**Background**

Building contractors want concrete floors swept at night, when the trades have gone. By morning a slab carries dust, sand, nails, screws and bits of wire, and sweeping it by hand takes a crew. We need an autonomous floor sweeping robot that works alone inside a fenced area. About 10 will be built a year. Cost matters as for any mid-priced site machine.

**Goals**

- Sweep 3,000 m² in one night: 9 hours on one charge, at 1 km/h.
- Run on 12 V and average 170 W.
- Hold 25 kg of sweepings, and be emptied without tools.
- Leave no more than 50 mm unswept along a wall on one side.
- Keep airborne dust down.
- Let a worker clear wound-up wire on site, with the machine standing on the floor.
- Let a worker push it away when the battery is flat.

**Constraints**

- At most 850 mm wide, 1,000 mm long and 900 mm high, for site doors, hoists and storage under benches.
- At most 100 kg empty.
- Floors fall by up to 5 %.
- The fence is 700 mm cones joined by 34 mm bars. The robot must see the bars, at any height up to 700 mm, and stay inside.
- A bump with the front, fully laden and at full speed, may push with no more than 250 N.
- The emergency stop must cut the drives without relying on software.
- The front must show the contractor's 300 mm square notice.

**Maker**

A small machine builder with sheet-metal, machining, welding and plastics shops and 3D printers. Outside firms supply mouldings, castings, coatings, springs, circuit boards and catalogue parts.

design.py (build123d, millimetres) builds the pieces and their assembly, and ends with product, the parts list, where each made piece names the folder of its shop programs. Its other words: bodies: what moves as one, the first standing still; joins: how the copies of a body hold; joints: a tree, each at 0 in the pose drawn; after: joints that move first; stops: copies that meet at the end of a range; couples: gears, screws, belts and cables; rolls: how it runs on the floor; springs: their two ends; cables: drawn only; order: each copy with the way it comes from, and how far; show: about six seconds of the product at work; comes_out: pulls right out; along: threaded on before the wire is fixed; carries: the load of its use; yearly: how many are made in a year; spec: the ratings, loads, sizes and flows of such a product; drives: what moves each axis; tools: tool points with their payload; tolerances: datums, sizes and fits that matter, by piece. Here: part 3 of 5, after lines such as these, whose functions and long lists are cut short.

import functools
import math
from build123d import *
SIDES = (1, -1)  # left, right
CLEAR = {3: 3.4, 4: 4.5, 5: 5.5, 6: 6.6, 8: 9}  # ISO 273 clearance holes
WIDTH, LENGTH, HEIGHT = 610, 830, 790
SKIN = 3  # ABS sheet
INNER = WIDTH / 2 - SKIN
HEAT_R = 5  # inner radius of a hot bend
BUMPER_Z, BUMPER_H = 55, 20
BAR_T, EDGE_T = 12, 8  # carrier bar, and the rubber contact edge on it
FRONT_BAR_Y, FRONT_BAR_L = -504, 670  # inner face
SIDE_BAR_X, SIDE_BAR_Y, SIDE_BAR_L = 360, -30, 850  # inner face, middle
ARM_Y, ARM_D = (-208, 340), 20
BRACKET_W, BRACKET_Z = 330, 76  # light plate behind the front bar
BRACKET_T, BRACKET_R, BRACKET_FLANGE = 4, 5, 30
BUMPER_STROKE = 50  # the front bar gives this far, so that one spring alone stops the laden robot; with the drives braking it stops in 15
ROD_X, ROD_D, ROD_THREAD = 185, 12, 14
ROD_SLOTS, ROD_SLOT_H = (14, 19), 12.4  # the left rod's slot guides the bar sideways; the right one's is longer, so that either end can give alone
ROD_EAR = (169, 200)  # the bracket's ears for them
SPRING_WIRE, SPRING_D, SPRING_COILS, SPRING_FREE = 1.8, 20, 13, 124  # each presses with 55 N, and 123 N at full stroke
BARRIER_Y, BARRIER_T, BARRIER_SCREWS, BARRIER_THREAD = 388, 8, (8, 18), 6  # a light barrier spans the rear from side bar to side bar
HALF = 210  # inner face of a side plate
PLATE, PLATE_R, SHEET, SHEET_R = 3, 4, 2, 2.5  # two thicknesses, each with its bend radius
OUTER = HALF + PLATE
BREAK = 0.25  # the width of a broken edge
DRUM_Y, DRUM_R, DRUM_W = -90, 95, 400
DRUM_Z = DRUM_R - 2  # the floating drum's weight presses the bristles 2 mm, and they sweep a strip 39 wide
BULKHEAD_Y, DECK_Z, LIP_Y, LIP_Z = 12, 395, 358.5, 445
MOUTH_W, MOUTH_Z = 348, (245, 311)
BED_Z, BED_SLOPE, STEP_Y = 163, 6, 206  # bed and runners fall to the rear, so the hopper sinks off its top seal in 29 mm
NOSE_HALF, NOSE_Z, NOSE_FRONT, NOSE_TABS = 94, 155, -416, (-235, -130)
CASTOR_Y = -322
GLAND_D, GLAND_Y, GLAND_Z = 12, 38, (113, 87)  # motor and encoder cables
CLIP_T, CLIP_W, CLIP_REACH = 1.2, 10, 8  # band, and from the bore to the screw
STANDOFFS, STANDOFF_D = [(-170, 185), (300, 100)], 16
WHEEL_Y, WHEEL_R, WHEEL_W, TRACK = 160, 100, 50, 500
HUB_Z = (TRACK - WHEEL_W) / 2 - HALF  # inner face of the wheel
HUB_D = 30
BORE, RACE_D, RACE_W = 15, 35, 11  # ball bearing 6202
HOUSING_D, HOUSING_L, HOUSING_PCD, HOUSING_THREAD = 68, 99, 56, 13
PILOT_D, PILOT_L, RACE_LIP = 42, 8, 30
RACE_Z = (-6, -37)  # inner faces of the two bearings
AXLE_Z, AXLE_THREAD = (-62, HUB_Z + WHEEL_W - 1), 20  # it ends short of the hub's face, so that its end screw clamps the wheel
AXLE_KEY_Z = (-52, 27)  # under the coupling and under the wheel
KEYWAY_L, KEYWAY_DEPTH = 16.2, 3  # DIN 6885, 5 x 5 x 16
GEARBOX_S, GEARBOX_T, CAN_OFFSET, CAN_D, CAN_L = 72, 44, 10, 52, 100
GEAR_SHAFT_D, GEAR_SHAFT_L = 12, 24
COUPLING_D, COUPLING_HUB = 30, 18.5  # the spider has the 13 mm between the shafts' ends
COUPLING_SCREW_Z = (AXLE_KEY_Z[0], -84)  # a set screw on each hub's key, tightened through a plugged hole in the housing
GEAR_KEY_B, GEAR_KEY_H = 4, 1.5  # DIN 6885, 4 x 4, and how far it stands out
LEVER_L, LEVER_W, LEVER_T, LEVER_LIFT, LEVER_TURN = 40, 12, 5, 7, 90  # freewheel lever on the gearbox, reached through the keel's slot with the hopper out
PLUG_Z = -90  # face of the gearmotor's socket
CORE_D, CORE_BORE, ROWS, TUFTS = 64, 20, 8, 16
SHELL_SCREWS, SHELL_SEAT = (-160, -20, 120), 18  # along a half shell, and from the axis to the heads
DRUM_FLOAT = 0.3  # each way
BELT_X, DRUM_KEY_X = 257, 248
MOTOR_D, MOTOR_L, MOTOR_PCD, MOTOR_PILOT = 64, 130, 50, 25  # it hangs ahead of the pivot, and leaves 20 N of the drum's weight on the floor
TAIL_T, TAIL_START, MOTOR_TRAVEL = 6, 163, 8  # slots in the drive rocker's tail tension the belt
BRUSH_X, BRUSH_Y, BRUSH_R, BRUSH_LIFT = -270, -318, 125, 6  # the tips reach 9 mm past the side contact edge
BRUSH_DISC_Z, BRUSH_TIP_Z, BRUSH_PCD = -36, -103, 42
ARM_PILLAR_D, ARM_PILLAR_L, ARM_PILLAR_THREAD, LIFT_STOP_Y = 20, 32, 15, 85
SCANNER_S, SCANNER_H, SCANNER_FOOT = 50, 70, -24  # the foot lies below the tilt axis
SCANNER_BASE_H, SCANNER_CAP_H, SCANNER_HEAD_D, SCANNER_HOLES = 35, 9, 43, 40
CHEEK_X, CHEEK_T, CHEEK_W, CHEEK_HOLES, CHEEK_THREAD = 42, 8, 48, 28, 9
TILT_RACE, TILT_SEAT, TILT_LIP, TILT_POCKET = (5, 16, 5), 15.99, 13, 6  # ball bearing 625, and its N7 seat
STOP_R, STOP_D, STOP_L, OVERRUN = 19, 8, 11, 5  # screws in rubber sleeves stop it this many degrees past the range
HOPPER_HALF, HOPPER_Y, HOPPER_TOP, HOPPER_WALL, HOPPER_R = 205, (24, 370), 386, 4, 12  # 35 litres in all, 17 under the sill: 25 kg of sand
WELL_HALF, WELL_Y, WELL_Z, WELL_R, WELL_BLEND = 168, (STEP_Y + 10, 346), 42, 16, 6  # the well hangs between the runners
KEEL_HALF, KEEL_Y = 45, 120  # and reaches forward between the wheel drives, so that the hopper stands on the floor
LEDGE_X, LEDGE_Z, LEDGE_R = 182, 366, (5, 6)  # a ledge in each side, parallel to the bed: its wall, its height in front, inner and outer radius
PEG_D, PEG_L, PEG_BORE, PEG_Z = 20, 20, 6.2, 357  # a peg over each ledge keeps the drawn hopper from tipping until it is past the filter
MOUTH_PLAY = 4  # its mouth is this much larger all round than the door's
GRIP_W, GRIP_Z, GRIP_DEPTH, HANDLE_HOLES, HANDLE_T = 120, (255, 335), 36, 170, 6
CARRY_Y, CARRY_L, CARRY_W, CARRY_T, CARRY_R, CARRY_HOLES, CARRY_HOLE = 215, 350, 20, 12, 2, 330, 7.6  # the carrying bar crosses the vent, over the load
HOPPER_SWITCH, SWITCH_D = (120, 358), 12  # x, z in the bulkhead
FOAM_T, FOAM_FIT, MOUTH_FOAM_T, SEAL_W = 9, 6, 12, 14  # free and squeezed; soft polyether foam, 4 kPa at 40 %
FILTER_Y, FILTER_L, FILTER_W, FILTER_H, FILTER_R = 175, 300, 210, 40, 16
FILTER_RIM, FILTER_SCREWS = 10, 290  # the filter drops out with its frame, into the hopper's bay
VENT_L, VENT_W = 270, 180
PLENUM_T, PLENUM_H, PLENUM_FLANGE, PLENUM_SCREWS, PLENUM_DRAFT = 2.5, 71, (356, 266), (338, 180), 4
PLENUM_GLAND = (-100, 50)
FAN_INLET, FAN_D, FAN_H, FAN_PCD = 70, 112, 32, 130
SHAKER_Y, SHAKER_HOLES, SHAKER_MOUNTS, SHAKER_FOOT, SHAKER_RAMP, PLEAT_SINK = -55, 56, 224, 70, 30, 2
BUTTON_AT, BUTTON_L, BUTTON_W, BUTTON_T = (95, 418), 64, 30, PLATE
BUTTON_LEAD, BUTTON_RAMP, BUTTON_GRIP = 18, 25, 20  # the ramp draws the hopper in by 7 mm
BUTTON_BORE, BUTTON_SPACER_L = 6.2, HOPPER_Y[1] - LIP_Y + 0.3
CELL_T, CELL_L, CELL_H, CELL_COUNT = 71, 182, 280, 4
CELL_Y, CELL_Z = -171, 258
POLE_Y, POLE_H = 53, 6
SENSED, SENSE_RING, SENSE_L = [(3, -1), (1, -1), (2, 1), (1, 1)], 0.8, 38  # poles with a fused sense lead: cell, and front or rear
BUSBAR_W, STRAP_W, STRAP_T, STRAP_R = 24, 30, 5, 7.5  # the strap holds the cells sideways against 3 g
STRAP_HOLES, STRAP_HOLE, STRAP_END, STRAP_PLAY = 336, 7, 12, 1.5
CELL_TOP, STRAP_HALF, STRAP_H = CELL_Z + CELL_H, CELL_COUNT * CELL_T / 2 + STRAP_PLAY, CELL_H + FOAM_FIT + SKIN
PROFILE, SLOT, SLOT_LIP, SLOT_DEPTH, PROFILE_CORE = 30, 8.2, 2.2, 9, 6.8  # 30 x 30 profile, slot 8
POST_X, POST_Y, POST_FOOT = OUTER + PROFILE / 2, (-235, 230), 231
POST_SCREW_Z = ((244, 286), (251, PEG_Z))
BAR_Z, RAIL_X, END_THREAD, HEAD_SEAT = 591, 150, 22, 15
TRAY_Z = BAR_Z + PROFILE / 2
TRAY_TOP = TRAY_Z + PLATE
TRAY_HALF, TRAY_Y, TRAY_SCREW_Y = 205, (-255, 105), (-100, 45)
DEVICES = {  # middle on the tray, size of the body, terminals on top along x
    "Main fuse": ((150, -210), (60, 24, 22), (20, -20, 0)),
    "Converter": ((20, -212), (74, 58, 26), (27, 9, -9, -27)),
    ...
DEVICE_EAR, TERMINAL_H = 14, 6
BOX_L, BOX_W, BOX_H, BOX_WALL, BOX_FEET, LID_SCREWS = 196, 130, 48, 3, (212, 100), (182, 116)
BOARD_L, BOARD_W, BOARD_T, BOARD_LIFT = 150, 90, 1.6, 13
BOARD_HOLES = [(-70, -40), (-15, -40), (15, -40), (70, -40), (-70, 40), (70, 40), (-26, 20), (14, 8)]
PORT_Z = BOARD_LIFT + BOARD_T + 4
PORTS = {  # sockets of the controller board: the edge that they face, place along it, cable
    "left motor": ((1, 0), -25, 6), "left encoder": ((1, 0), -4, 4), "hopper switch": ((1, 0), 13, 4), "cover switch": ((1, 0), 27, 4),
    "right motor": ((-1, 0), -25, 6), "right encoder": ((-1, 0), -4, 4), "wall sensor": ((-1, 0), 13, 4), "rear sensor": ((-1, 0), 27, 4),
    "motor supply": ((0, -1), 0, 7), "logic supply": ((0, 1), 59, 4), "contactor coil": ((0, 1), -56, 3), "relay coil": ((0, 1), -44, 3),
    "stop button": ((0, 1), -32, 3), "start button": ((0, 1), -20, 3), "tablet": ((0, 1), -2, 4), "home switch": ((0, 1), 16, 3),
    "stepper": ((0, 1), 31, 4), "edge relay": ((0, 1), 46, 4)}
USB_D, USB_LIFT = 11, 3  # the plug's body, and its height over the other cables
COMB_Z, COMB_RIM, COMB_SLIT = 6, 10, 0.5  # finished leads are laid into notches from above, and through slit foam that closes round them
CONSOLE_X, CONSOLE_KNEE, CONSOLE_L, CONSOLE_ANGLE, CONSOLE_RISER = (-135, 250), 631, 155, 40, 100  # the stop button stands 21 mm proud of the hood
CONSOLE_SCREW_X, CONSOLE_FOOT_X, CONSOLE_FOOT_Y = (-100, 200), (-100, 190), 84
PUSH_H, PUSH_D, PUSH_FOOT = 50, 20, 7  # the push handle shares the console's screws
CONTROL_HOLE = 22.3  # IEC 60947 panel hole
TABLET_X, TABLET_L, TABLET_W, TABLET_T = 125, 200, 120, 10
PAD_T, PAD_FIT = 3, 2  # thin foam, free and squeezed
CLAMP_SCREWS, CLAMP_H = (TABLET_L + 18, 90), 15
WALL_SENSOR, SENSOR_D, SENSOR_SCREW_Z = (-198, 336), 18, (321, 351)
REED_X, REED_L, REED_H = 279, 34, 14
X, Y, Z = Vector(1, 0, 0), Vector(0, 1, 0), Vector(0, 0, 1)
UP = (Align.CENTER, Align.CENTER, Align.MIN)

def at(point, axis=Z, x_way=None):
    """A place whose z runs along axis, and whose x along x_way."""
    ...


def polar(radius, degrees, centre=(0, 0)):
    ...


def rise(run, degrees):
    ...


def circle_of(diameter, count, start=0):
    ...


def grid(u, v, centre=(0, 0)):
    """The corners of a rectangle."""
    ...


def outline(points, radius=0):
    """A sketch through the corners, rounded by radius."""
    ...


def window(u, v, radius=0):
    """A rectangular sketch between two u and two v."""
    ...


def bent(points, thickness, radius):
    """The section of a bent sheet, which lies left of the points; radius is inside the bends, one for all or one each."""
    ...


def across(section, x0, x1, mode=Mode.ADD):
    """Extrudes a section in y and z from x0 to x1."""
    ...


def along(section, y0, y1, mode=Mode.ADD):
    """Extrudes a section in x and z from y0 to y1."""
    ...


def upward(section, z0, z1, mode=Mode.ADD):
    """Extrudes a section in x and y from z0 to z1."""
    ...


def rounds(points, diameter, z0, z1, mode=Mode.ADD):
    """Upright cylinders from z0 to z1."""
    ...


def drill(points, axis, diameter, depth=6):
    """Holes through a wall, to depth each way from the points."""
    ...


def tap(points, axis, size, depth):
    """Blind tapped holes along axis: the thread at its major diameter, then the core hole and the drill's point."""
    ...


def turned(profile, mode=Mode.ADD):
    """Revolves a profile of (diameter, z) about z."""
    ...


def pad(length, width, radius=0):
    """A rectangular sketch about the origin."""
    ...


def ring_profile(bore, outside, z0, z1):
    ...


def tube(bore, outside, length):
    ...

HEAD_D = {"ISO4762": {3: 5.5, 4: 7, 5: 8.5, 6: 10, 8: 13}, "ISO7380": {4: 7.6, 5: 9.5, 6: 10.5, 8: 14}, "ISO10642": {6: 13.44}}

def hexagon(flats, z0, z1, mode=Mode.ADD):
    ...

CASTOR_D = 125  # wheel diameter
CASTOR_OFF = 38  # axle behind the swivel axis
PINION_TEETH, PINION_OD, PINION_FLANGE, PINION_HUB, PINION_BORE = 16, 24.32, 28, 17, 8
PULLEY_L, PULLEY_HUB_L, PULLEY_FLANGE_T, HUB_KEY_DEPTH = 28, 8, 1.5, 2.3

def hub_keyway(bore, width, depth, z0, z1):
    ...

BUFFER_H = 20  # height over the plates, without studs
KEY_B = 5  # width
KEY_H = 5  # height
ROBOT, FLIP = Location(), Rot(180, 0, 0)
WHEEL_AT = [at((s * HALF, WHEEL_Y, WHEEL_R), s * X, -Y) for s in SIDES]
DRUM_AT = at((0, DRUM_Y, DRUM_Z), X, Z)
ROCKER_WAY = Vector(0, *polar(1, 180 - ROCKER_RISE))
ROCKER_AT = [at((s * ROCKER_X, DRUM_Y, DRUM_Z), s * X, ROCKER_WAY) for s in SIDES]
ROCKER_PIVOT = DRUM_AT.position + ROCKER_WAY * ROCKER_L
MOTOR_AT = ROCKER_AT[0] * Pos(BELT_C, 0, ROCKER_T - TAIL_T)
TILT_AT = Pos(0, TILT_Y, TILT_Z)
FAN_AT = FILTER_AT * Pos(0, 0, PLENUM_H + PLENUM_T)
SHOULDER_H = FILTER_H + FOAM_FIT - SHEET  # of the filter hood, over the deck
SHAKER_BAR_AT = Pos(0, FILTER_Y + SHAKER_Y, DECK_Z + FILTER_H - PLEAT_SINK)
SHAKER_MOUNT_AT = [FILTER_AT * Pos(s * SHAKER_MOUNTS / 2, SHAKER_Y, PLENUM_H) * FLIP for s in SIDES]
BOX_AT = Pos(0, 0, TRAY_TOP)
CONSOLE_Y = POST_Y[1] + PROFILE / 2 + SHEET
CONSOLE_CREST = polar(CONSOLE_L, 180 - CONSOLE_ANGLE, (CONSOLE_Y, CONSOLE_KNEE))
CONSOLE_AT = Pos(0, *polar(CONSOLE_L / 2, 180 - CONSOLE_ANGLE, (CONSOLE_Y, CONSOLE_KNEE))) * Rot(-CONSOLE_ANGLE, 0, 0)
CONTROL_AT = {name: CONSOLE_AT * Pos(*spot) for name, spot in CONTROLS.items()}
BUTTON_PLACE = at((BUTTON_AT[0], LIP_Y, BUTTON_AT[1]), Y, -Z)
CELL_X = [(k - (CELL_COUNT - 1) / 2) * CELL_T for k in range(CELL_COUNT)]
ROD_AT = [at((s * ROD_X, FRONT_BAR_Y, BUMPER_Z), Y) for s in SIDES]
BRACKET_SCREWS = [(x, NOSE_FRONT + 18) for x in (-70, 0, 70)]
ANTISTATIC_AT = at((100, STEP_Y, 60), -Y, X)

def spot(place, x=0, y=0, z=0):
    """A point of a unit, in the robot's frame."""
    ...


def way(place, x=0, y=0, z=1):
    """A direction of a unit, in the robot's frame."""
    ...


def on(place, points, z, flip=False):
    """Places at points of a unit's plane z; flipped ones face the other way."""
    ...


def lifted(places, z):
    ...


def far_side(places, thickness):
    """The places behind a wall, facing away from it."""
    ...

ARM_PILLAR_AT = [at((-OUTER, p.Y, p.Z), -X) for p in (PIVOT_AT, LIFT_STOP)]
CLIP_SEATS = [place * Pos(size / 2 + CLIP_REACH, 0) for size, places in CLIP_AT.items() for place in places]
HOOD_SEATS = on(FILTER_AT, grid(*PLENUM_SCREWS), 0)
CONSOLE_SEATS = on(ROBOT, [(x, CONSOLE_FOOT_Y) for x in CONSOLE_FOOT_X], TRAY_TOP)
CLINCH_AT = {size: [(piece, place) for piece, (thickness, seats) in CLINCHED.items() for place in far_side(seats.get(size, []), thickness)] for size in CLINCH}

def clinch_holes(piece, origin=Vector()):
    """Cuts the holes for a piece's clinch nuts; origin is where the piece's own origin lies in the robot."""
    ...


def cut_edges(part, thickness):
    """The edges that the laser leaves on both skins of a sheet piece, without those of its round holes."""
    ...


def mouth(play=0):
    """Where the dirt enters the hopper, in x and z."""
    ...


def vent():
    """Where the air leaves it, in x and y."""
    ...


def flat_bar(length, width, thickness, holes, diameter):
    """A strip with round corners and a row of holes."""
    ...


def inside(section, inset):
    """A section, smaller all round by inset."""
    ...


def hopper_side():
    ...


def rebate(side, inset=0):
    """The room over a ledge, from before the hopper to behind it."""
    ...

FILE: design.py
def hopper_body(inset):
    """The hopper's skin, or with inset the room in it."""
    half = [(KEEL_HALF, KEEL_Y), (KEEL_HALF, WELL_Y[0]), (WELL_HALF, WELL_Y[0]), (WELL_HALF, WELL_Y[1])]
    with BuildPart(mode=Mode.PRIVATE) as well:
        upward(inside(outline(half + [(-x, y) for x, y in half[::-1]], WELL_R), inset), WELL_Z + inset, BED_Z + HOPPER_R)
        fillet(well.edges().group_by(Axis.Z)[0], HOPPER_R - inset)
    with BuildPart(mode=Mode.PRIVATE) as pocket:  # for the fingers
        Box(GRIP_W + 2 * inset, 2 * (GRIP_DEPTH + inset), GRIP_Z[1] - GRIP_Z[0] + 2 * inset)
        fillet(pocket.edges(), HOPPER_R + inset)
    with BuildPart() as body:
        across(inside(hopper_side(), inset), inset - HOPPER_HALF, HOPPER_HALF - inset)
        fillet(body.faces().filter_by(Axis.X).edges(), HOPPER_R - 1 - inset)
        for s in SIDES:
            add(rebate(s, inset), mode=Mode.SUBTRACT)
            fillet(body.edges(Select.NEW), LEDGE_R[1] - inset)
        add(well.part)
        fillet(body.edges(Select.NEW), WELL_BLEND + inset)
        with Locations((0, HOPPER_Y[1], sum(GRIP_Z) / 2)):
            add(pocket.part, mode=Mode.SUBTRACT)
        fillet(body.faces().filter_by(Axis.Y).sort_by(Axis.Y)[-1].inner_wires().edges(), HOPPER_R / 2 + HOPPER_WALL / 2 - inset)
    return body.part


CARRY_BOLTS = [(s * CARRY_HOLES / 2, CARRY_Y) for s in SIDES]


def make_hopper():
    with BuildPart() as hopper:
        add(hopper_body(0))
        add(hopper_body(HOPPER_WALL), mode=Mode.SUBTRACT)
        along(mouth(MOUTH_PLAY), HOPPER_Y[0], HOPPER_Y[0] + 2 * HOPPER_WALL, Mode.SUBTRACT)
        upward(vent(), HOPPER_TOP - 2 * HOPPER_WALL, HOPPER_TOP, Mode.SUBTRACT)
        drill([(s * HANDLE_HOLES / 2, HOPPER_Y[1], sum(GRIP_Z) / 2) for s in SIDES], Y, CLEAR[5])
        drill([(*p, HOPPER_TOP) for p in CARRY_BOLTS], Z, CARRY_HOLE)
    return hopper.part


def make_hopper_peg():
    return tube(PEG_BORE, PEG_D, PEG_L)


def make_hopper_handle():
    """Draws the hopper out."""
    return flat_bar(HANDLE_HOLES + 20, 20, HANDLE_T, [s * HANDLE_HOLES / 2 for s in SIDES], CLEAR[5])


def make_carrying_bar():
    """Bears under the hopper's top on both sides of the vent; the hopper hangs level from it."""
    with BuildPart() as bar:
        across(window((-CARRY_W / 2, CARRY_W / 2), (-CARRY_T, 0), CARRY_R), -CARRY_L / 2, CARRY_L / 2)
        drill([(x, 0, 0) for x, _ in CARRY_BOLTS], Z, 6, CARRY_T)
    return bar.part


def make_turn_button():
    """Hangs over the hopper's rear wall, and holds it against the mouth seal; one edge is a ramp, the other a grip for the thumb."""
    edge = BUTTON_W / 2
    with BuildPart() as button:
        across(bent([polar(BUTTON_LEAD, 180 - BUTTON_RAMP, (-edge, 0)), (-edge, 0), (edge + PLATE_R, 0), (edge + PLATE_R, BUTTON_GRIP)], BUTTON_T, PLATE_R), -edge, BUTTON_L)
        drill([(0, 0, 0)], Z, CLEAR[6])
    return button.part


def make_button_spacer():
    return tube(BUTTON_BORE, BUTTON_W, BUTTON_SPACER_L)


def frame_seal(length, width, radius, rim, thickness):
    with BuildPart() as seal:
        upward(pad(length + 2 * rim, width + 2 * rim, radius + rim), 0, thickness)
        upward(pad(length, width, radius), 0, thickness, Mode.SUBTRACT)
    return seal.part


def make_mouth_seal():
    return frame_seal(MOUTH_W + 2 * MOUTH_PLAY, MOUTH_Z[1] - MOUTH_Z[0] + 2 * MOUTH_PLAY, 8, SEAL_W - 2, MOUTH_FOAM_T)


def make_vent_seal():
    """One lies under the filter frame, on the hopper; one under the hood's shoulder, on the filter."""
    return frame_seal(VENT_L, VENT_W, 10, SEAL_W, FOAM_T)


def make_filter_frame():
    """Holds the filter up in the deck's opening, by two thumb screws."""
    x, y, ear = FILTER_L / 2 + FILTER_RIM, FILTER_W / 2 + FILTER_RIM, FILTER_SCREWS / 2 + FILTER_RIM
    half = [(x, y), (50, y), (20, ear), (-20, ear), (-50, y), (-x, y)]
    with BuildPart() as frame:
        upward(outline(half + [(-u, -v) for u, v in half], 10), 0, PLATE)
        upward(pad(VENT_L, VENT_W, 10), 0, PLATE, Mode.SUBTRACT)
        drill([(0, s * FILTER_SCREWS / 2, 0) for s in SIDES], Z, CLEAR[5])
    return frame.part


def filter_hood_form(wall):
    """The former; with wall, the outside of the hood drawn over it. The filter is pushed up against the seal on its shoulder."""
    with BuildPart() as form:
        for length, width, height in ((FILTER_L + 13, FILTER_W + 13, SHOULDER_H), (VENT_L + 6, VENT_W + 6, PLENUM_H)):
            extrude(pad(length + 2 * wall, width + 2 * wall, FILTER_R + wall), amount=height + wall, taper=PLENUM_DRAFT)
        fillet(form.faces().filter_by(Axis.Z).sort_by(Axis.Z)[-1].outer_wire().edges(), 4 + wall)
        fillet(form.faces().filter_by(Axis.Z).sort_by(Axis.Z)[-2].outer_wire().edges(), 3 + wall)
    return form.part


PLENUM_HOLES = [(CLEAR[4], circle_of(FAN_PCD, 3)), (CLEAR[6], [(s * SHAKER_MOUNTS / 2, SHAKER_Y) for s in SIDES]), (GLAND_D + 0.5, [PLENUM_GLAND])]


def make_filter_hood():
    with BuildPart() as hood:
        upward(pad(*PLENUM_FLANGE), 0, PLENUM_T)
        add(filter_hood_form(PLENUM_T))
        add(filter_hood_form(0), mode=Mode.SUBTRACT)
        for diameter, points in [(FAN_INLET, [(0, 0)]), *PLENUM_HOLES]:
            drill([(*p, PLENUM_H) for p in points], Z, diameter)
        drill([(*p, 0) for p in grid(*PLENUM_SCREWS)], Z, CLEAR[5])
    return hood.part


def make_shaker_bar():
    """Hangs in the hood on two rubber buffers, and lies across the pleats with the shaker on its back."""
    high = spot(SHAKER_MOUNT_AT[0], z=BUFFER_H + PLATE).Z - SHAKER_BAR_AT.position.Z
    half = [(SHAKER_FOOT, 0), (SHAKER_FOOT + high / rise(1, SHAKER_RAMP), high), (SHAKER_MOUNTS / 2 + 12, high)]
    with BuildPart() as bar:
        along(bent([(-x, z) for x, z in half[::-1]] + half, PLATE, PLATE_R), -15, 15)
        drill([(s * SHAKER_HOLES / 2, 0, 0) for s in SIDES], Z, 4)
        drill([(s * SHAKER_MOUNTS / 2, 0, high) for s in SIDES], Z, CLEAR[6])
    return bar.part


# ---------------------------------------------------------------- battery
def make_busbar():
    return flat_bar(CELL_T + BUSBAR_W, BUSBAR_W, SHEET, [s * CELL_T / 2 for s in SIDES], CLEAR[8])


def make_pole_guard():
    """Lies under the strap, between its bends; its wings rise on both sides of the strap, and cover the poles."""
    half = [(STRAP_W / 2 + 4, 0), (STRAP_W / 2 + 14, 18), (CELL_L / 2 - 3, 18)]
    with BuildPart() as guard:
        across(bent([(-y, z) for y, z in half[::-1]] + half, SKIN, HEAT_R), STRAP_R - STRAP_HALF, STRAP_HALF - STRAP_R)
    return guard.part


def make_battery_pad():
    """Squeezed under the guard, it takes up the cells' differing heights."""
    with BuildPart() as foam:
        upward(pad(2 * (STRAP_HALF - STRAP_R), STRAP_W, 3), 0, FOAM_T)
    return foam.part


def make_battery_strap():
    half = [(STRAP_HALF, STRAP_H), (STRAP_HALF, 0), (STRAP_HOLES / 2 + STRAP_END, 0)]
    with BuildPart() as strap:
        along(bent([(-x, z) for x, z in half[::-1]] + half, STRAP_T, STRAP_R), -STRAP_W / 2, STRAP_W / 2)
        drill([(s * STRAP_HOLES / 2, 0, 0) for s in SIDES], Z, STRAP_HOLE, STRAP_T)
    return strap.part


# ---------------------------------------------------------------- upper frame
POST_L, RAIL_L = BAR_Z - PROFILE / 2 - POST_FOOT, POST_Y[1] - POST_Y[0] - PROFILE


def profile_outline():
    """The corners of the 30 x 30 section, anticlockwise."""
    face = PROFILE / 2
    half = [(face, SLOT / 2), (face - SLOT_LIP, SLOT / 2), (face - SLOT_LIP, 8.25), (10, 8.25), (face - SLOT_DEPTH, 4.25)]
    side = [(face, 1 - face)] + [(u, -v) for u, v in half] + half[::-1] + [(face, face - 1)]
    return [turn(u, v) for turn in (lambda u, v: (u, v), lambda u, v: (-v, u), lambda u, v: (-u, -v), lambda u, v: (v, -u)) for u, v in side]


PROFILE_HOLES = [((0, 0), PROFILE_CORE)] + [(p, 4.2) for p in grid(23.2, 23.2)]


def profile(length, tapped_ends):
    """A length of slot profile along z, about its middle, with M8 in the core."""
    upward(outline(profile_outline()), -length / 2, length / 2)
    for centre, diameter in PROFILE_HOLES:
        rounds([centre], diameter, -length / 2, length / 2, Mode.SUBTRACT)
    drill([(0, 0, s * length / 2) for s in tapped_ends], Z, 8, END_THREAD)


def make_post():
    with BuildPart() as post:
        profile(POST_L, [1])
    return post.part


def make_rail():
    with BuildPart() as rail:
        profile(RAIL_L, SIDES)
    return rail.part


CROSS_HOLES = [(Y, POST_X), (X, RAIL_X)]


def make_cross_bar():
    with BuildPart() as bar:
        profile(2 * INNER, SIDES)
        for face, place in CROSS_HOLES:  # the screws' heads seat on the core
            with Locations(*[at(face * PROFILE / 2 + Z * s * place, face) for s in SIDES]):
                CounterBoreHole(CLEAR[8] / 2, HEAD_SEAT / 2, SLOT_DEPTH)
    return bar.part


PILLAR_THREAD = 20


def pillar(diameter, length, thread=PILLAR_THREAD):
    """A round bar with M6 in both ends."""
    with BuildPart() as bar:
        turned([(0, 0), (diameter - 1, 0), (diameter, 0.5), (diameter, length - 0.5), (diameter - 1, length), (0, length)])
        tap([(0, 0, 0)], Z, 6, thread)
        tap([(0, 0, length)], -Z, 6, thread)
    return bar.part


STANDOFF_L, ARM_L = INNER - OUTER, SIDE_BAR_X - BUFFER_H - OUTER


def make_standoff():
    return pillar(STANDOFF_D, STANDOFF_L)

def make_sensor_bracket():
    post = POST_Y[0] - WALL_SENSOR[0]
    with BuildPart() as bracket:
        upward(window((post - PROFILE / 2, 20), (-25, 25), 5), 0, PLATE)
        drill([(0, 0, 0)], Z, SENSOR_D + 0.4)
        drill([(post, z - WALL_SENSOR[1], 0) for z in SENSOR_SCREW_Z], Z, CLEAR[6])
    return bracket.part


# ---------------------------------------------------------------- electrics
TRAY_SCREWS = [(s * RAIL_X, y) for s in SIDES for y in TRAY_SCREW_Y]
DOCK = (70, 30)  # window behind the tablet for its plugs


def make_device_tray():
    with BuildPart() as tray:
        upward(window((-TRAY_HALF, TRAY_HALF), TRAY_Y, 10), 0, PLATE)
        drill([(*p, 0) for p in TRAY_SCREWS], Z, CLEAR[6])
        clinch_holes("Device tray", Z * TRAY_Z)
    return tray.part


def make_console():
    crest, foot = CONSOLE_CREST[1], TRAY_TOP + SHEET
    with BuildPart() as console:
        across(bent([(CONSOLE_Y, BAR_Z - PROFILE / 2), (CONSOLE_Y, CONSOLE_KNEE), CONSOLE_CREST, (CONSOLE_RISER, crest),
                     (CONSOLE_RISER, foot), (CONSOLE_FOOT_Y - 10, foot)], SHEET, SHEET_R), *CONSOLE_X)
        along(window((CONSOLE_X[0] + 18, CONSOLE_X[1] - 18), (foot + 11, crest - 14), 8), CONSOLE_RISER, CONSOLE_RISER + SHEET, Mode.SUBTRACT)
        drill([seat.position for seat in CONSOLE_SEATS], Z, CLEAR[5])
        drill([(x, CONSOLE_Y, BAR_Z) for x in CONSOLE_SCREW_X], Y, CLEAR[6] + 1)
        drill([place.position for place in CONTROL_AT.values()], way(CONSOLE_AT), CONTROL_HOLE)
        drill([spot(CONSOLE_AT, *p) for p in grid(*CLAMP_SCREWS, (TABLET_X, 0))], way(CONSOLE_AT), CLEAR[4])
        extrude(CONSOLE_AT * Pos(TABLET_X, 0) * pad(*DOCK, 8), amount=PLATE, both=True, mode=Mode.SUBTRACT)
    return console.part


def make_tablet_pad():
    with BuildPart() as foam:
        upward(pad(TABLET_L - 20, TABLET_W - 10, 8), 0, PAD_T)
        upward(pad(*DOCK, 8), 0, PAD_T, Mode.SUBTRACT)
    return foam.part


def make_tablet_clamp():
    """Its pocket takes one end of the tablet; the origin lies under that end."""
    screws = (CLAMP_SCREWS[0] - TABLET_L) / 2
    with BuildPart() as clamp:
        upward(window((-8, screws + 7), (-TABLET_W / 2 - 5, TABLET_W / 2 + 5), 3), 0, CLAMP_H)
        upward(window((-8, 0.3), (-TABLET_W / 2 - 0.3, TABLET_W / 2 + 0.3)), 0, PAD_FIT + TABLET_T, Mode.SUBTRACT)
        drill([(screws, s * CLAMP_SCREWS[1] / 2, 0) for s in SIDES], Z, CLEAR[4], CLAMP_H)
    return clamp.part


def port(name, out=0):
    """A point of the box on the axis of a socket, out from the board's edge."""
    (nx, ny), place, _ = PORTS[name]
    return Vector(nx * (BOARD_L / 2 + out) if nx else place, ny * (BOARD_W / 2 + out) if ny else place, PORT_Z + USB_LIFT * (name == "tablet"))


def entries(facing):
    """The cables that pass a wall of the box: place along it, height, diameter."""
    return [(place, port(name).Z, USB_D if name == "tablet" else size) for name, (edge, place, size) in PORTS.items() if edge == facing]


def wall_at(facing):
    """On the floor of the box, where its foam comb stands: x runs as the places along that wall do, y up."""
    (nx, ny), out = facing, Vector(*facing)
    normal = (Y if nx else X).cross(Z)
    return at(out * ((BOX_L if nx else BOX_W) + FOAM_T) / 2, normal, Y if nx else X)


WALLS = [(1, 0), (-1, 0), (0, 1), (0, -1)]  # left, right, rear, front


def keyhole(place, z, diameter, slit):
    """A hole for a cable, open to the rim."""
    with BuildSketch() as hole:
        with Locations((place, z)):
            Circle(diameter / 2)
            Rectangle(slit, BOX_H, align=(Align.CENTER, Align.MIN))
    return hole.sketch


def make_controller_box():
    with BuildPart() as box:
        upward(pad(BOX_L, BOX_W, 7), 0, BOX_H)
        for s in SIDES:  # feet
            upward(Pos(0, s * BOX_FEET[1] / 2) * pad(BOX_FEET[0] + 14, 16, 4), 0, BOX_WALL + 1)
        upward(pad(BOX_L - 2 * BOX_WALL, BOX_W - 2 * BOX_WALL, 4), BOX_WALL, BOX_H, Mode.SUBTRACT)
        rounds(grid(*LID_SCREWS), 11, 0, BOX_H)
        rounds(BOARD_HOLES, 8, 0, BOARD_LIFT)
        rounds(grid(*LID_SCREWS), 2.3, BOX_H - 12, BOX_H, Mode.SUBTRACT)  # pilots for 2.9 tapping screws
        rounds(BOARD_HOLES, 2.3, BOARD_LIFT - 10, BOARD_LIFT, Mode.SUBTRACT)
        drill([(*p, 0) for p in grid(*BOX_FEET)], Z, CLEAR[4])
        for facing in WALLS:
            for place, z, size in entries(facing):
                extrude(wall_at(facing) * keyhole(place, z, size + 0.4, size + 0.4), amount=FOAM_T, both=True, mode=Mode.SUBTRACT)
    return box.part


def comb(facing):
    """Foam outside a wall of the box: it covers the notches, and closes over each cable."""
    places = [place for place, _, _ in entries(facing)]
    with BuildPart() as foam:
        upward(window((min(places) - COMB_RIM - 3, max(places) + COMB_RIM), (COMB_Z, BOX_H)), -FOAM_T / 2, FOAM_T / 2)
        for entry in entries(facing):
            upward(keyhole(*entry, COMB_SLIT), -FOAM_T / 2, FOAM_T / 2, Mode.SUBTRACT)
    return foam.part


def make_end_comb():
    return comb(WALLS[0])


def make_rear_comb():
    return comb(WALLS[2])


def make_front_comb():
    return comb(WALLS[3])


def lid_blank(thickness):
    upward(pad(BOX_L, BOX_W, 7), 0, thickness)
    drill([(*p, 0) for p in grid(*LID_SCREWS)], Z, CLEAR[3])


def make_box_lid():
    with BuildPart() as lid:
        lid_blank(SKIN)
    return lid.part


def make_box_gasket():
    with BuildPart() as gasket:
        lid_blank(PAD_T)
        upward(pad(BOX_L - 24, BOX_W - 24, 4), 0, PAD_T, Mode.SUBTRACT)
    return gasket.part


def make_controller_board():
    with BuildPart() as board:
        upward(pad(BOARD_L, BOARD_W), 0, BOARD_T)
        drill([(*p, 0) for p in BOARD_HOLES], Z, 3.2)
    return board.part


# ---------------------------------------------------------------- bumper
FRONT_BAR_HOLES, SIDE_BAR_HOLES = [s * ROD_X for s in SIDES], [y - SIDE_BAR_Y for y in ARM_Y]
BARRIER_HOLES = [BARRIER_Y - x - SIDE_BAR_Y for x in BARRIER_SCREWS]
ROD_L = NOSE_FRONT - FRONT_BAR_Y
SPRING_L = ROD_L - BRACKET_T
SINK_D = 15.5  # an ISO 10642 M6 head lies 1 mm under the contact edge


def bumper_bar(length, holes, threads=()):
    with BuildPart() as bar:
        upward(pad(length, BUMPER_H), 0, BAR_T)
        with Locations(*[(x, 0, BAR_T) for x in holes]):
            CounterSinkHole(CLEAR[6] / 2, SINK_D / 2, counter_sink_angle=90)
        if threads:
            tap([(x, 0, 0) for x in threads], Z, 3, BARRIER_THREAD)
    return bar.part


def make_front_bar():
    return bumper_bar(FRONT_BAR_L, FRONT_BAR_HOLES)


def make_side_bar():
    return bumper_bar(SIDE_BAR_L, SIDE_BAR_HOLES, BARRIER_HOLES)


def make_bumper_arm():
    return pillar(ARM_D, ARM_L)


def make_bumper_rod():
    """Screwed to the front bar; a washer on its rear end holds the spring's preload, and keeps the bar level."""
    return pillar(ROD_D, ROD_L, ROD_THREAD)


def make_bumper_spring():
    return tube(SPRING_D - 2 * SPRING_WIRE, SPRING_D, SPRING_L)


def make_bumper_bracket(deburred=True):
    """Bolted under the nose; the castor swings through its window. Its ears guide the front bar's rods, and its front flange ends their stroke."""
    front, under, flange = FRONT_BAR_Y + BUMPER_STROKE + BRACKET_T, BRACKET_Z - BRACKET_T, NOSE_Z - BRACKET_T
    foot, knee, swing = BUMPER_Z - 12, BRACKET_Z + 2 * BRACKET_R, CASTOR_OFF + CASTOR_D / 2 + 5
    ear = [(ROD_EAR[0], foot), (ROD_EAR[1], foot), (ROD_EAR[1], knee + 10), (BRACKET_W / 2, flange - 3 * BRACKET_R), (BRACKET_W / 2, knee), (ROD_EAR[0], knee)]
    with BuildPart() as bracket:
        across(bent([(front, foot), (front, under), (NOSE_FRONT, under), (NOSE_FRONT, flange), (NOSE_FRONT + BRACKET_FLANGE, flange)], BRACKET_T, BRACKET_R),
               -BRACKET_W / 2, BRACKET_W / 2)
        with BuildSketch(Plane.XZ.offset(-NOSE_FRONT)) as ears:
            add(outline(ear))
            fillet(ears.vertices().group_by(Axis.Y)[0], BRACKET_T)
            mirror(about=Plane.YZ)
            for s, length in zip(SIDES, ROD_SLOTS):
                with Locations((s * ROD_X, BUMPER_Z)):
                    SlotOverall(length, ROD_SLOT_H, mode=Mode.SUBTRACT)
        extrude(amount=BRACKET_T, dir=-Y)
        across(window((CASTOR_Y - swing - 4, CASTOR_Y), (0, swing)), -50, 50, Mode.SUBTRACT)
        drill([(*p, NOSE_Z) for p in BRACKET_SCREWS], Z, CLEAR[5])
        if deburred:
            chamfer(cut_edges(bracket.part, BRACKET_T), BREAK)
    return bracket.part


# ---------------------------------------------------------------- bought units
def make_wheel_centre():
    """A steel disc wheel; its hub is keyed to the axle."""
    rim = 2 * WHEEL_R - 50
    with BuildPart() as centre:
        turned([(BORE, 0), (HUB_D, 0), (HUB_D, 23.5), (rim - 4, 23.5), (rim - 4, 2), (rim, 2), (rim, WHEEL_W - 2), (rim - 4, WHEEL_W - 2),
                (rim - 4, 26.5), (HUB_D, 26.5), (HUB_D, WHEEL_W), (BORE, WHEEL_W)])
        hub_keyway(BORE, KEY_B, HUB_KEY_DEPTH, 0, WHEEL_W)
    return centre.part


def make_tyre():
    with BuildPart() as tyre:
        turned(ring_profile(2 * WHEEL_R - 50, 2 * WHEEL_R, 0, WHEEL_W))
        fillet(tyre.edges().filter_by(GeomType.CIRCLE).sort_by(SortBy.RADIUS)[-2:], 10)
    return tyre.part


def make_wheel_motor():
    """Hypoid gearmotor in the frame of the wheel drive; the motor points along x."""
    face, middle, back = (-HOUSING_L - k * GEARBOX_T for k in (0, 0.5, 1))
    with BuildPart() as motor:
        upward(pad(GEARBOX_S, GEARBOX_S, 8), back, face)
        rounds([(0, 0)], PILOT_D - 0.04, face, face + 3)
        with Locations(at((GEARBOX_S / 2, -CAN_OFFSET, middle), X)):
            Cylinder(CAN_D / 2, CAN_L - 16, align=UP)
            Cylinder(CAN_D / 2 - 4, CAN_L, align=UP)  # cap over brake and encoder
        upward(Pos(WHEEL_Y - GLAND_Y, 0) * pad(18, 36, 2), middle, PLUG_Z)
        rounds([(0, 0)], GEAR_SHAFT_D + 0.1, face - 30, face + 3, Mode.SUBTRACT)
        rounds([(-LEVER_W, -LEVER_W / 2 - 2), (LEVER_W / 2 + 2, LEVER_W)], 4, back - LEVER_LIFT - LEVER_T, back)  # the freewheel lever's stops
        rounds([(0, 0)], LEVER_W + 0.1, back, back + 8, Mode.SUBTRACT)
        rounds(circle_of(HOUSING_PCD, 4, 45), CLEAR[5], back, face, Mode.SUBTRACT)
    return motor.part


def make_wheel_motor_shaft():
    end = GEAR_SHAFT_L - HOUSING_L
    with BuildPart() as shaft:
        rounds([(0, 0)], GEAR_SHAFT_D, -HOUSING_L - 29.9, end)
        upward(window((0, GEAR_SHAFT_D / 2 + GEAR_KEY_H), (-GEAR_KEY_B / 2, GEAR_KEY_B / 2)), end - 17, end - 1)
    return shaft.part


def make_freewheel_lever():
    """A quarter turn takes the gearbox's output out of gear, so that the robot can be pushed; a detent holds it at each end."""
    back = -HOUSING_L - GEARBOX_T
    with BuildPart() as lever:
        with BuildSketch(Plane.XY.offset(back - LEVER_LIFT)):
            SlotCenterPoint(((LEVER_W / 2 - LEVER_L) / 2, 0), (0, 0), LEVER_W)
        extrude(amount=-LEVER_T)
        rounds([(0, 0)], LEVER_W, back - LEVER_LIFT, back + 7.9)
    return lever.part


def make_coupling():
    back, front = GEAR_SHAFT_L - HOUSING_L, AXLE_Z[0]
    low, high = back - COUPLING_HUB, front + COUPLING_HUB
    with BuildPart() as coupling:
        turned([(GEAR_SHAFT_D, low), (COUPLING_D, low), (COUPLING_D, back), (COUPLING_D - 1, back), (COUPLING_D - 1, front), (COUPLING_D, front), (COUPLING_D, high),
                (BORE, high), (BORE, front - 0.2), (0, front - 0.2), (0, back + 0.2), (GEAR_SHAFT_D, back + 0.2)])
        hub_keyway(BORE, KEY_B, HUB_KEY_DEPTH, front, high)
        hub_keyway(GEAR_SHAFT_D, GEAR_KEY_B, 1.8, low, back)
        drill([(COUPLING_D / 2, 0, z) for z in COUPLING_SCREW_Z], X, 4, COUPLING_D / 2)
    return coupling.part


def make_brush_roller():
    """One of two half shells; it lies on the +x side of the shaft."""
    pitch = (DRUM_W - 8) / TUFTS
    tip = DRUM_Z  # the bristles reach to DRUM_R when free; all are drawn as short as the floor bends them
    tuft = outline([(CORE_D / 2 - 2, -5), (tip, 1 - pitch / 2), (tip, pitch / 2 - 1), (CORE_D / 2 - 2, 5)])
    with BuildPart() as row:
        with BuildSketch(Plane.XZ):
            with GridLocations(0, pitch, 1, TUFTS):
                add(tuft)
        extrude(amount=3, both=True)
    with BuildPart() as roller:
        rounds([(0, 0)], CORE_D, -DRUM_W / 2, DRUM_W / 2)
        with Locations(*[(0, 0, s * (DRUM_W / 2 - 1.5)) for s in SIDES]):
            Cylinder(50, 3)  # thread guards
        split(bisect_by=Plane.YZ.offset(0.5))
        with PolarLocations(0, ROWS // 2, 180 / ROWS - 90, 180):
            add(row.part)
        drill([(0, 0, 0)], Z, CORE_BORE, DRUM_W)
        with Locations(*[at((CORE_D / 2, 0, z), X) for z in SHELL_SCREWS]):
            CounterBoreHole(CLEAR[6] / 2, 5.5, CORE_D / 2 - SHELL_SEAT)
    return roller.part


def make_drum_motor():
    with BuildPart() as motor:
        turned([(8.1, 2), (MOTOR_PILOT, 2), (MOTOR_PILOT, 0), (MOTOR_D, 0), (MOTOR_D, -12), (MOTOR_D - 1, -12), (MOTOR_D - 1, 22 - MOTOR_L),
                (MOTOR_D, 22 - MOTOR_L), (MOTOR_D, 3 - MOTOR_L), (MOTOR_D - 6, -MOTOR_L), (0, -MOTOR_L), (0, -20), (8.1, -20)])
        rounds(circle_of(MOTOR_PCD, 4, 45), 5, -10, 0, Mode.SUBTRACT)
    return motor.part


def make_drum_motor_shaft():
    end = BELT_X + 10 - MOTOR_AT.position.X
    with BuildPart() as shaft:
        rounds([(0, 0)], PINION_BORE, -19.9, end)
    return shaft.part


def make_side_brush():
    # Free, the bristles reach 10 mm lower, and sweep the half of the circle that faces the front and the wall;
    # all are drawn as short as the floor bends them
    root, top, tip = 52, BRUSH_DISC_Z - 8, BRUSH_TIP_Z
    with BuildPart() as tuft:
        with BuildSketch(Plane.XZ):
            Polygon((root - 12, top), (BRUSH_R - 16, tip), (BRUSH_R - 0.2, tip), (root, top), align=None)
        extrude(amount=2.5, both=True)
    with BuildPart() as brush:
        turned([(12, BRUSH_DISC_Z), (104, BRUSH_DISC_Z), (120, BRUSH_DISC_Z - 9), (112, BRUSH_DISC_Z - 14), (70, BRUSH_DISC_Z - 14), (64, BRUSH_DISC_Z - 6), (12, BRUSH_DISC_Z - 6)])
        with PolarLocations(0, 36):
            add(tuft.part)
        drill([(*p, BRUSH_DISC_Z) for p in circle_of(BRUSH_PCD, 3, 60)], Z, CLEAR[5], 8)
    return brush.part


def make_scanner_base():
    with BuildPart() as base:
        upward(pad(SCANNER_S, SCANNER_S, 4), 0, SCANNER_BASE_H)
        chamfer(base.faces().sort_by(Axis.Z)[-1].edges(), 2)
        rounds([(s * SCANNER_HOLES / 2, 0) for s in SIDES], 3, 0, 6, Mode.SUBTRACT)
        rounds([(0, 0)], 6.1, SCANNER_BASE_H - 10, SCANNER_BASE_H, Mode.SUBTRACT)
    return base.part


def make_scanner_window():
    top = SCANNER_H - SCANNER_CAP_H
    with BuildPart() as pane:
        turned([(SCANNER_HEAD_D - 7, SCANNER_BASE_H), (SCANNER_HEAD_D - 3, SCANNER_BASE_H), (SCANNER_HEAD_D, top), (SCANNER_HEAD_D - 4, top)])
    return pane.part


def make_scanner_cap():
    with BuildPart() as cap:
        rounds([(0, 0)], SCANNER_HEAD_D + 2, SCANNER_H - SCANNER_CAP_H, SCANNER_H)
        fillet(cap.faces().sort_by(Axis.Z)[-1].edges(), 3)
    return cap.part


def make_scanner_mirror():
    with BuildPart() as mirror_head:
        turned([(0, SCANNER_BASE_H - 9.9), (6, SCANNER_BASE_H - 9.9), (6, SCANNER_BASE_H + 0.2), (20, SCANNER_BASE_H + 0.2), (20, SCANNER_BASE_H + 24), (0, SCANNER_BASE_H + 24)])
        split(bisect_by=Plane((0, 0, SCANNER_BASE_H + 12), z_dir=(0, -1, 1)), keep=Keep.BOTTOM)
    return mirror_head.part


def make_stop_sleeve():
    return tube(4.6, STOP_D, STOP_L)  # stretched over an M5 screw


def make_home_switch():
    with BuildPart() as barrel:
        turned([(0, -3.5), (5, -3.5), (5, CHEEK_T), (7, CHEEK_T), (7, 20), (0, 20)])
    return barrel.part


def make_filter():
    folds = 27
    step = VENT_L / (2 * folds)
    zigzag = [(k * step - VENT_L / 2, 3 + (k % 2) * (FILTER_H - PLEAT_SINK - 6)) for k in range(2 * folds + 1)]
    with BuildPart() as panel:
        upward(pad(FILTER_L, FILTER_W, FILTER_R), 0, FILTER_H)
        upward(pad(VENT_L - 2, VENT_W - 2), 0, FILTER_H, Mode.SUBTRACT)
        along(outline(zigzag + [(x, z + 3) for x, z in zigzag[::-1]]), -VENT_W / 2, VENT_W / 2)
    return panel.part


def make_fan_housing():
    outlet = (FAN_D / 2 - 44, FAN_D / 2)
    with BuildPart() as housing:
        rounds([(0, 0)], FAN_D, 0, FAN_H)
        upward(window(outlet, (0, FAN_D / 2 + 14)), 0, FAN_H)
        rounds(circle_of(FAN_PCD - 12, 3) + circle_of(FAN_PCD, 3), 14, 0, 4)
        rounds([(0, 0)], FAN_D - 4, 2, FAN_H - 2, Mode.SUBTRACT)
        upward(window((outlet[0] + 2, outlet[1] - 2.5), (0, FAN_D)), 2, FAN_H - 2, Mode.SUBTRACT)
        rounds([(0, 0)], FAN_INLET, 0, 2, Mode.SUBTRACT)
        rounds([(0, 0)], 30, 10, FAN_H - 2)  # stator
        drill([(*p, 0) for p in circle_of(FAN_PCD, 3)], Z, CLEAR[4])
    return housing.part


def make_fan_impeller():
    with BuildPart() as impeller:
        turned([(0, 7), (36, 7), (36, FAN_H - 5), (96, FAN_H - 5), (96, FAN_H - 3), (30.2, FAN_H - 3), (30.2, 9.9), (0, 9.9)])
        with Locations((0, 0, 4)), PolarLocations(41, 18):
            Box(13, 1.5, FAN_H - 9, rotation=(0, 0, 30), align=UP)
    return impeller.part


def make_shaker():
    with BuildPart() as shaker:
        upward(pad(30, SHAKER_HOLES + 14, 4), 0, 3)
        with Locations(at((0, 0, 15), X)):
            Cylinder(14, 52)
        drill([(0, s * SHAKER_HOLES / 2, 0) for s in SIDES], Z, CLEAR[4])
    return shaker.part


def make_antistatic_strap():
    """Its end trails on the floor."""
    floor = SHEET - ANTISTATIC_AT.position.Z
    with BuildPart() as strap:
        across(bent([(floor, -28), (floor, 0), (10, 0)], SHEET, 12), -10, 10)
        drill([(0, 0, 0)], Z, CLEAR[4])
    return strap.part


def make_cell():
    poles = [(0, s * POLE_Y) for s in SIDES]
    with BuildPart() as cell:
        Box(CELL_T, CELL_L, CELL_H, align=UP)
        chamfer(cell.edges().filter_by(Axis.X), 3)
        with Locations((0, 0, CELL_H / 2)), GridLocations(0, CELL_L, 1, 2), GridLocations(14, 0, 4, 1):
            Box(7, 4, CELL_H - 80, mode=Mode.SUBTRACT)  # cooling flutes
        rounds(poles, 20, CELL_H, CELL_H + POLE_H)
        rounds(poles, 8, CELL_H + POLE_H - 14, CELL_H + POLE_H, Mode.SUBTRACT)
    return cell.part


LUG_L = 30


def make_cable_lug():
    with BuildPart() as lug:
        upward(window((-9, 16), (-8, 8), 5), 0, SHEET)
        with Locations(at((13, 0, 4), X)):
            Cylinder(4, LUG_L - 13, align=UP)
        drill([(0, 0, 0)], Z, 8.4)
    return lug.part


def make_sense_fuse():
    """A ring terminal with a fuse in its sleeve, along x."""
    with BuildPart() as lead:
        upward(window((-7.5, 18), (-7.5, 7.5), 5), 0, SENSE_RING)
        with Locations(at((15, 0, 3), X)):
            Cylinder(3.5, SENSE_L - 15, align=UP)
        drill([(0, 0, 0)], Z, 8.4)
    return lead.part


def make_slot_nut():
    """For slot 8 of the 30 profile; z = 0 is the profile's face, the slot runs along x."""
    with BuildPart() as nut:
        across(outline([(-3.9, -1), (-3.9, -SLOT_LIP), (-6.5, -SLOT_LIP), (-6.5, -6.4), (6.5, -6.4), (6.5, -SLOT_LIP), (3.9, -SLOT_LIP), (3.9, -1)]), -8, 8)
        drill([(0, 0, 0)], Z, 6, SLOT_DEPTH)
    return nut.part


def make_device(name, ribs=0):
    """A potted electrical unit with two ears, and its terminals on top."""
    _, (length, width, height), terminals = DEVICES[name]
    with BuildPart() as device:
        upward(pad(length + 2 * DEVICE_EAR, min(width, 24), 4), 0, PLATE)
        upward(pad(length, width, 3), 0, height)
        chamfer(device.faces().sort_by(Axis.Z)[-1].edges(), 1.5)
        rounds([(x, 0) for x in terminals], 7, height, height + TERMINAL_H)
        if ribs:  # cooling fins, or the two rows of blade fuses
            with Locations((0, 0, height)), GridLocations(length / (ribs + 1), width / 2 + 4, ribs, 2):
                Box(3, width / 2 - 12, 4, align=UP)
        drill([(s * (length + DEVICE_EAR) / 2, 0, 0) for s in SIDES], Z, CLEAR[4])
    return device.part


def make_tablet():
    with BuildPart() as tablet:
        upward(pad(TABLET_L, TABLET_W, 6), 0, TABLET_T)
        upward(pad(TABLET_L - 26, TABLET_W - 14), TABLET_T - 0.4, TABLET_T, Mode.SUBTRACT)  # screen
    return tablet.part


CONTROL_DEPTH, CONTROL_THREAD = 36, 22


def panel_control(face):
    """A 22 mm control that goes in from the front; face is the profile of what stands on the panel."""
    with BuildPart() as control:
        turned([(0, -CONTROL_DEPTH), (19, -CONTROL_DEPTH), (19, -16), (CONTROL_THREAD, -16), (CONTROL_THREAD, 0), *face])
    return control.part


def make_start_button():
    return panel_control([(29, 0), (29, 8), (27, 10), (22, 10), (22, 9), (0, 9)])


def make_charge_socket():
    return panel_control([(30, 0), (30, 3), (26, 3), (26, 12), (20, 12), (20, 2), (0, 2)])


def make_isolator():
    """Battery switch: it goes in from behind, and its nut is on the face."""
    with BuildPart() as switch:
        upward(pad(44, 40, 6), -CONTROL_DEPTH, -SHEET)
        rounds([(0, 0)], CONTROL_THREAD, -SHEET, 10)
        upward(pad(6, 18, 2), 10, 30)  # key
        rounds([(s * 12, 0) for s in SIDES], 8, -CONTROL_DEPTH - TERMINAL_H, -CONTROL_DEPTH)
    return switch.part


def make_push_handle():
    feet = [(x, 0) for x in CONSOLE_SCREW_X]
    with BuildPart() as handle:
        rounds(feet, PUSH_D + 6, 0, PUSH_H)
        fillet(handle.edges().group_by(Axis.Z)[-1], 4)
        with Locations(at((CONSOLE_SCREW_X[0], 0, PUSH_H - PUSH_D / 2 - 2), X)):
            Cylinder(PUSH_D / 2, CONSOLE_SCREW_X[1] - CONSOLE_SCREW_X[0], align=UP)
        with Locations(*[(*p, PUSH_H) for p in feet]):
            CounterBoreHole(CLEAR[6] / 2, 6, PUSH_H - PUSH_FOOT)
    return handle.part


def make_p_clip(size):
    """Drawn closed: the cable runs along y, the screw lies toward +x."""
    middle, screw = size / 2 + CLIP_T, size / 2 + CLIP_REACH
    with BuildPart() as clip:
        upward(window((0, screw + CLIP_W / 2), (-CLIP_W / 2, CLIP_W / 2)), 0, 2 * CLIP_T)
        fillet(clip.edges().filter_by(Axis.Z).group_by(Axis.X)[-1], 4)
        with Locations(at((0, 0, middle), Y)):
            Cylinder(middle, CLIP_W)
            Cylinder(size / 2, CLIP_W, mode=Mode.SUBTRACT)
        drill([(screw, 0, 0)], Z, 4.4)
    return clip.part


def make_gland():
    with BuildPart() as gland:
        turned([(7, -8), (GLAND_D, -8), (GLAND_D, 16), (14.5, 16), (14.5, 18), (12, 22), (7, 22)])
        for z0, z1 in ((0, 3.5), (5.5, 16)):
            hexagon(15, z0, z1)
        drill([(0, 0, 0)], Z, 7, 22)
    return gland.part


def thin_nut(thread, flats):
    with BuildPart() as nut:
        hexagon(flats, 0, 4)
        drill([(0, 0, 0)], Z, thread)
    return nut.part


SENSOR_Z = (-8, 55)


def make_wall_sensor():
    back, front = SENSOR_Z
    with BuildPart() as sensor:
        turned([(0, back), (SENSOR_D, back), (SENSOR_D, front), (SENSOR_D - 3, front), (SENSOR_D - 3, front - 1), (0, front - 1)])
    return sensor.part


SWITCH_Z = (-40, 8)


def make_hopper_switch():
    """Drawn with its plunger pressed 3 mm by the hopper."""
    back, front = SWITCH_Z
    tip = HOPPER_Y[0] - BULKHEAD_Y
    with BuildPart() as switch:
        turned([(0, back), (SWITCH_D, back), (SWITCH_D, front), (7, front), (7, tip - 1), (5, tip), (0, tip)])
    return switch.part


def make_cover_switch():
    with BuildPart() as switch:
        upward(pad(REED_L, 16, 2), 0, REED_H)
        drill([(-8, 0, 0)], Z, CLEAR[6], REED_H)
    return switch.part


BARRIER_LEAD = 25


def make_barrier():
    """Emitter or receiver; its lens lies on z, and its lead leaves beside the screws."""
    with BuildPart() as housing:
        upward(window((-6, BARRIER_LEAD + 4), (-8, 8), 2), 0, BARRIER_T)
        rounds([(0, 0)], 7, BARRIER_T - 1, BARRIER_T, Mode.SUBTRACT)
        drill([(x, 0, 0) for x in BARRIER_SCREWS], Z, CLEAR[3], BARRIER_T)
    return housing.part


def make_front_edge():
    """A hollow rubber edge with a switching strip in it."""
    end = FRONT_BAR_L / 2
    with BuildPart() as edge:
        upward(pad(FRONT_BAR_L, BUMPER_H), 0, EDGE_T)
        fillet(edge.edges().filter_by(Axis.X).group_by(Axis.Z)[-1], 4)
        across(window((-6, 6), (2, EDGE_T - 2), 1.5), 8 - end, end - 8, Mode.SUBTRACT)
    return edge.part


def make_side_edge():
    """It runs on round both ends of its bar, so that the robot's corners feel too."""
    end = SIDE_BAR_L / 2
    half = [(end + 2, 2), (end + 2, 2 - BAR_T)]
    with BuildPart() as edge:
        upward(pad(SIDE_BAR_L + 2 * EDGE_T, BUMPER_H), -BAR_T, EDGE_T)
        fillet(edge.edges().filter_by(Axis.Y).group_by(Axis.Z)[-1], EDGE_T)
        fillet(edge.edges().filter_by(Axis.X).group_by(Axis.Z)[-1], 4)
        upward(pad(SIDE_BAR_L, BUMPER_H), -BAR_T, 0, Mode.SUBTRACT)
        along(bent([(-x, z) for x, z in half[::-1]] + half, EDGE_T - 4, 2), -6, 6, Mode.SUBTRACT)
    return edge.part


# ---------------------------------------------------------------- where the fasteners sit
MOTOR_CHEEK_AT = TILT_AT * at((CHEEK_X, 0, 0), X, Y)
BEARING_CHEEK_AT = TILT_AT * at((-CHEEK_X, 0, 0), -X, -Y)
TILT_RACE_AT = BEARING_CHEEK_AT * Pos(0, 0, CHEEK_T - TILT_POCKET)
RACE_AT = [w * Pos(0, 0, z) for w in WHEEL_AT for z in RACE_Z] + lifted(ROCKER_AT, DRUM_FLOAT)
KEY_AT = [w * at((BORE / 2 - KEYWAY_DEPTH, 0, z), X, Z) for w, z in [(w, z) for z in AXLE_KEY_Z for w in WHEEL_AT] + [(DRUM_AT, DRUM_KEY_X)]]
KEY_TOPS = (BORE / 2 - KEYWAY_DEPTH + KEY_H, GEAR_SHAFT_D / 2 + GEAR_KEY_H)  # in the coupling's two hubs, from the axis
WHEEL_WASHER_AT = lifted(WHEEL_AT, HUB_Z + WHEEL_W)
SHELL_AT = [DRUM_AT, DRUM_AT * Rot(0, 180, 0)]
ROCKER_BUSH_AT = [at(ROCKER_PIVOT + X * s * OUTER, s * X) for s in SIDES]
PULLEY_X = BELT_X - (PULLEY_L + PULLEY_HUB_L) / 2  # the ends of the pulleys' hubs
BELT_AT = at((BELT_X, MOTOR_AT.position.Y, MOTOR_AT.position.Z), X, -ROCKER_WAY)
PINION_AT = at((PULLEY_X, MOTOR_AT.position.Y, MOTOR_AT.position.Z), X, Z)
PULLEY_AT = DRUM_AT * Pos(0, 0, PULLEY_X)
PIVOT_SCREW_AT, LIFT_STOP_AT = lifted(ARM_PILLAR_AT, ARM_PILLAR_L)
GLAND_AT = [at((s * OUTER, GLAND_Y, z), s * X, Y) for s in SIDES for z in GLAND_Z] + [FAN_AT * Pos(*PLENUM_GLAND)]
GLAND_NUT_AT = lifted(GLAND_AT[:4], -PLATE - 4) + lifted(GLAND_AT[4:], -PLENUM_T - 4)
HANDLE_AT = at((0, HOPPER_Y[1], sum(GRIP_Z) / 2), Y, X)
HANDLE_BOLTS = [(s * HANDLE_HOLES / 2, 0) for s in SIDES]
HANDLE_WASHER_AT = on(HANDLE_AT, HANDLE_BOLTS, -HOPPER_WALL, flip=True)
CARRY_WASHER_AT = on(ROBOT, CARRY_BOLTS, HOPPER_TOP)
BUTTON_WASHER_AT = far_side([BUTTON_PLACE], SHEET)
HOOD_WASHER_AT = lifted(HOOD_SEATS, PLENUM_T)
FAN_BOLTS = circle_of(FAN_PCD, 3)
SHAKER_BOLTS = [(0, s * SHAKER_HOLES / 2) for s in SIDES]
SHAKER_WASHER_AT = far_side(SHAKER_MOUNT_AT, PLENUM_T)
POLE_TOP = CELL_TOP + POLE_H
POLE_AT = [Pos(x, CELL_Y + s * POLE_Y, POLE_TOP + SHEET + SENSE_RING * ((k, s) in SENSED)) for k, x in enumerate(CELL_X) for s in SIDES]
SENSE_AT = [at((CELL_X[k], CELL_Y + s * POLE_Y, POLE_TOP + SHEET), Z, s * Y) for k, s in SENSED]

BUSBAR_AT = [Pos((CELL_X[k] + CELL_X[k + 1]) / 2, CELL_Y + POLE_Y * (-1) ** k, POLE_TOP) for k in range(CELL_COUNT - 1)]
LUG_AT = [at((s * CELL_X[-1], CELL_Y - POLE_Y, POLE_TOP), Z, s * X) for s in SIDES]  # plus, minus
REED_AT = Pos(REED_X, POST_Y[0], TRAY_Z)
POST_NUT_AT = [at((s * OUTER, y, z), -s * X, Z) for s in SIDES for y, zs in zip(POST_Y, POST_SCREW_Z) for z in zs]
PEG_AT = POST_NUT_AT[3::4]  # the rear posts' upper screws pass through the hopper's pegs
TRAY_NUT_AT = [at((*p, TRAY_Z), Z, Y) for p in TRAY_SCREWS]
CONSOLE_NUT_AT = [at((x, CONSOLE_Y - SHEET, BAR_Z), Y, X) for x in CONSOLE_SCREW_X]
SENSOR_NUT_AT = [at((-OUTER - PROFILE, POST_Y[0], z), -X, Z) for z in SENSOR_SCREW_Z]
REED_NUT_AT = [REED_AT * Pos(-8, 0, 0)]
PANEL_LOW_AT = [at((s * WIDTH / 2, *p), s * X) for s in SIDES for p in STANDOFFS]
PANEL_HIGH_AT = [at((s * WIDTH / 2, y, BAR_Z), s * X) for s in SIDES for y in POST_Y]
SLOT_WASHER_AT = on(MOTOR_AT, circle_of(MOTOR_PCD, 4, 45), TAIL_T)
ROD_WASHER_AT = lifted(ROD_AT, ROD_L)
SINK_DEPTH = (SINK_D - HEAD_D["ISO10642"][6]) / 2
COMB_AT = [BOX_AT * wall_at(facing) for facing in WALLS]
REAR_SENSOR_SINK = HOPPER_Y[1] - LIP_Y - SENSOR_Z[1]  # its face lies flush with the hopper's back
LID_Z = BOX_H + PAD_FIT

HARDWARE = {  # name: standard part, places
    "Clinch nut M4": ("CLINCH M4", [place for _, place in CLINCH_AT[4]]),
    "Clinch nut M5": ("CLINCH M5", [place for _, place in CLINCH_AT[5]]),
    "Clinch nut M6": ("CLINCH M6", [place for _, place in CLINCH_AT[6]]),
    "Clip screw, thread lock": ("ISO7380 M4x8", lifted(CLIP_SEATS, 2 * CLIP_T)),
    "Bumper arm screw, thread lock": ("ISO7380 M6x16", [at((s * HALF, y, BUMPER_Z), -s * X) for s in SIDES for y in ARM_Y]),
    "Standoff screw, thread lock": ("ISO7380 M6x16", [at((s * HALF, *p), -s * X) for s in SIDES for p in STANDOFFS]),
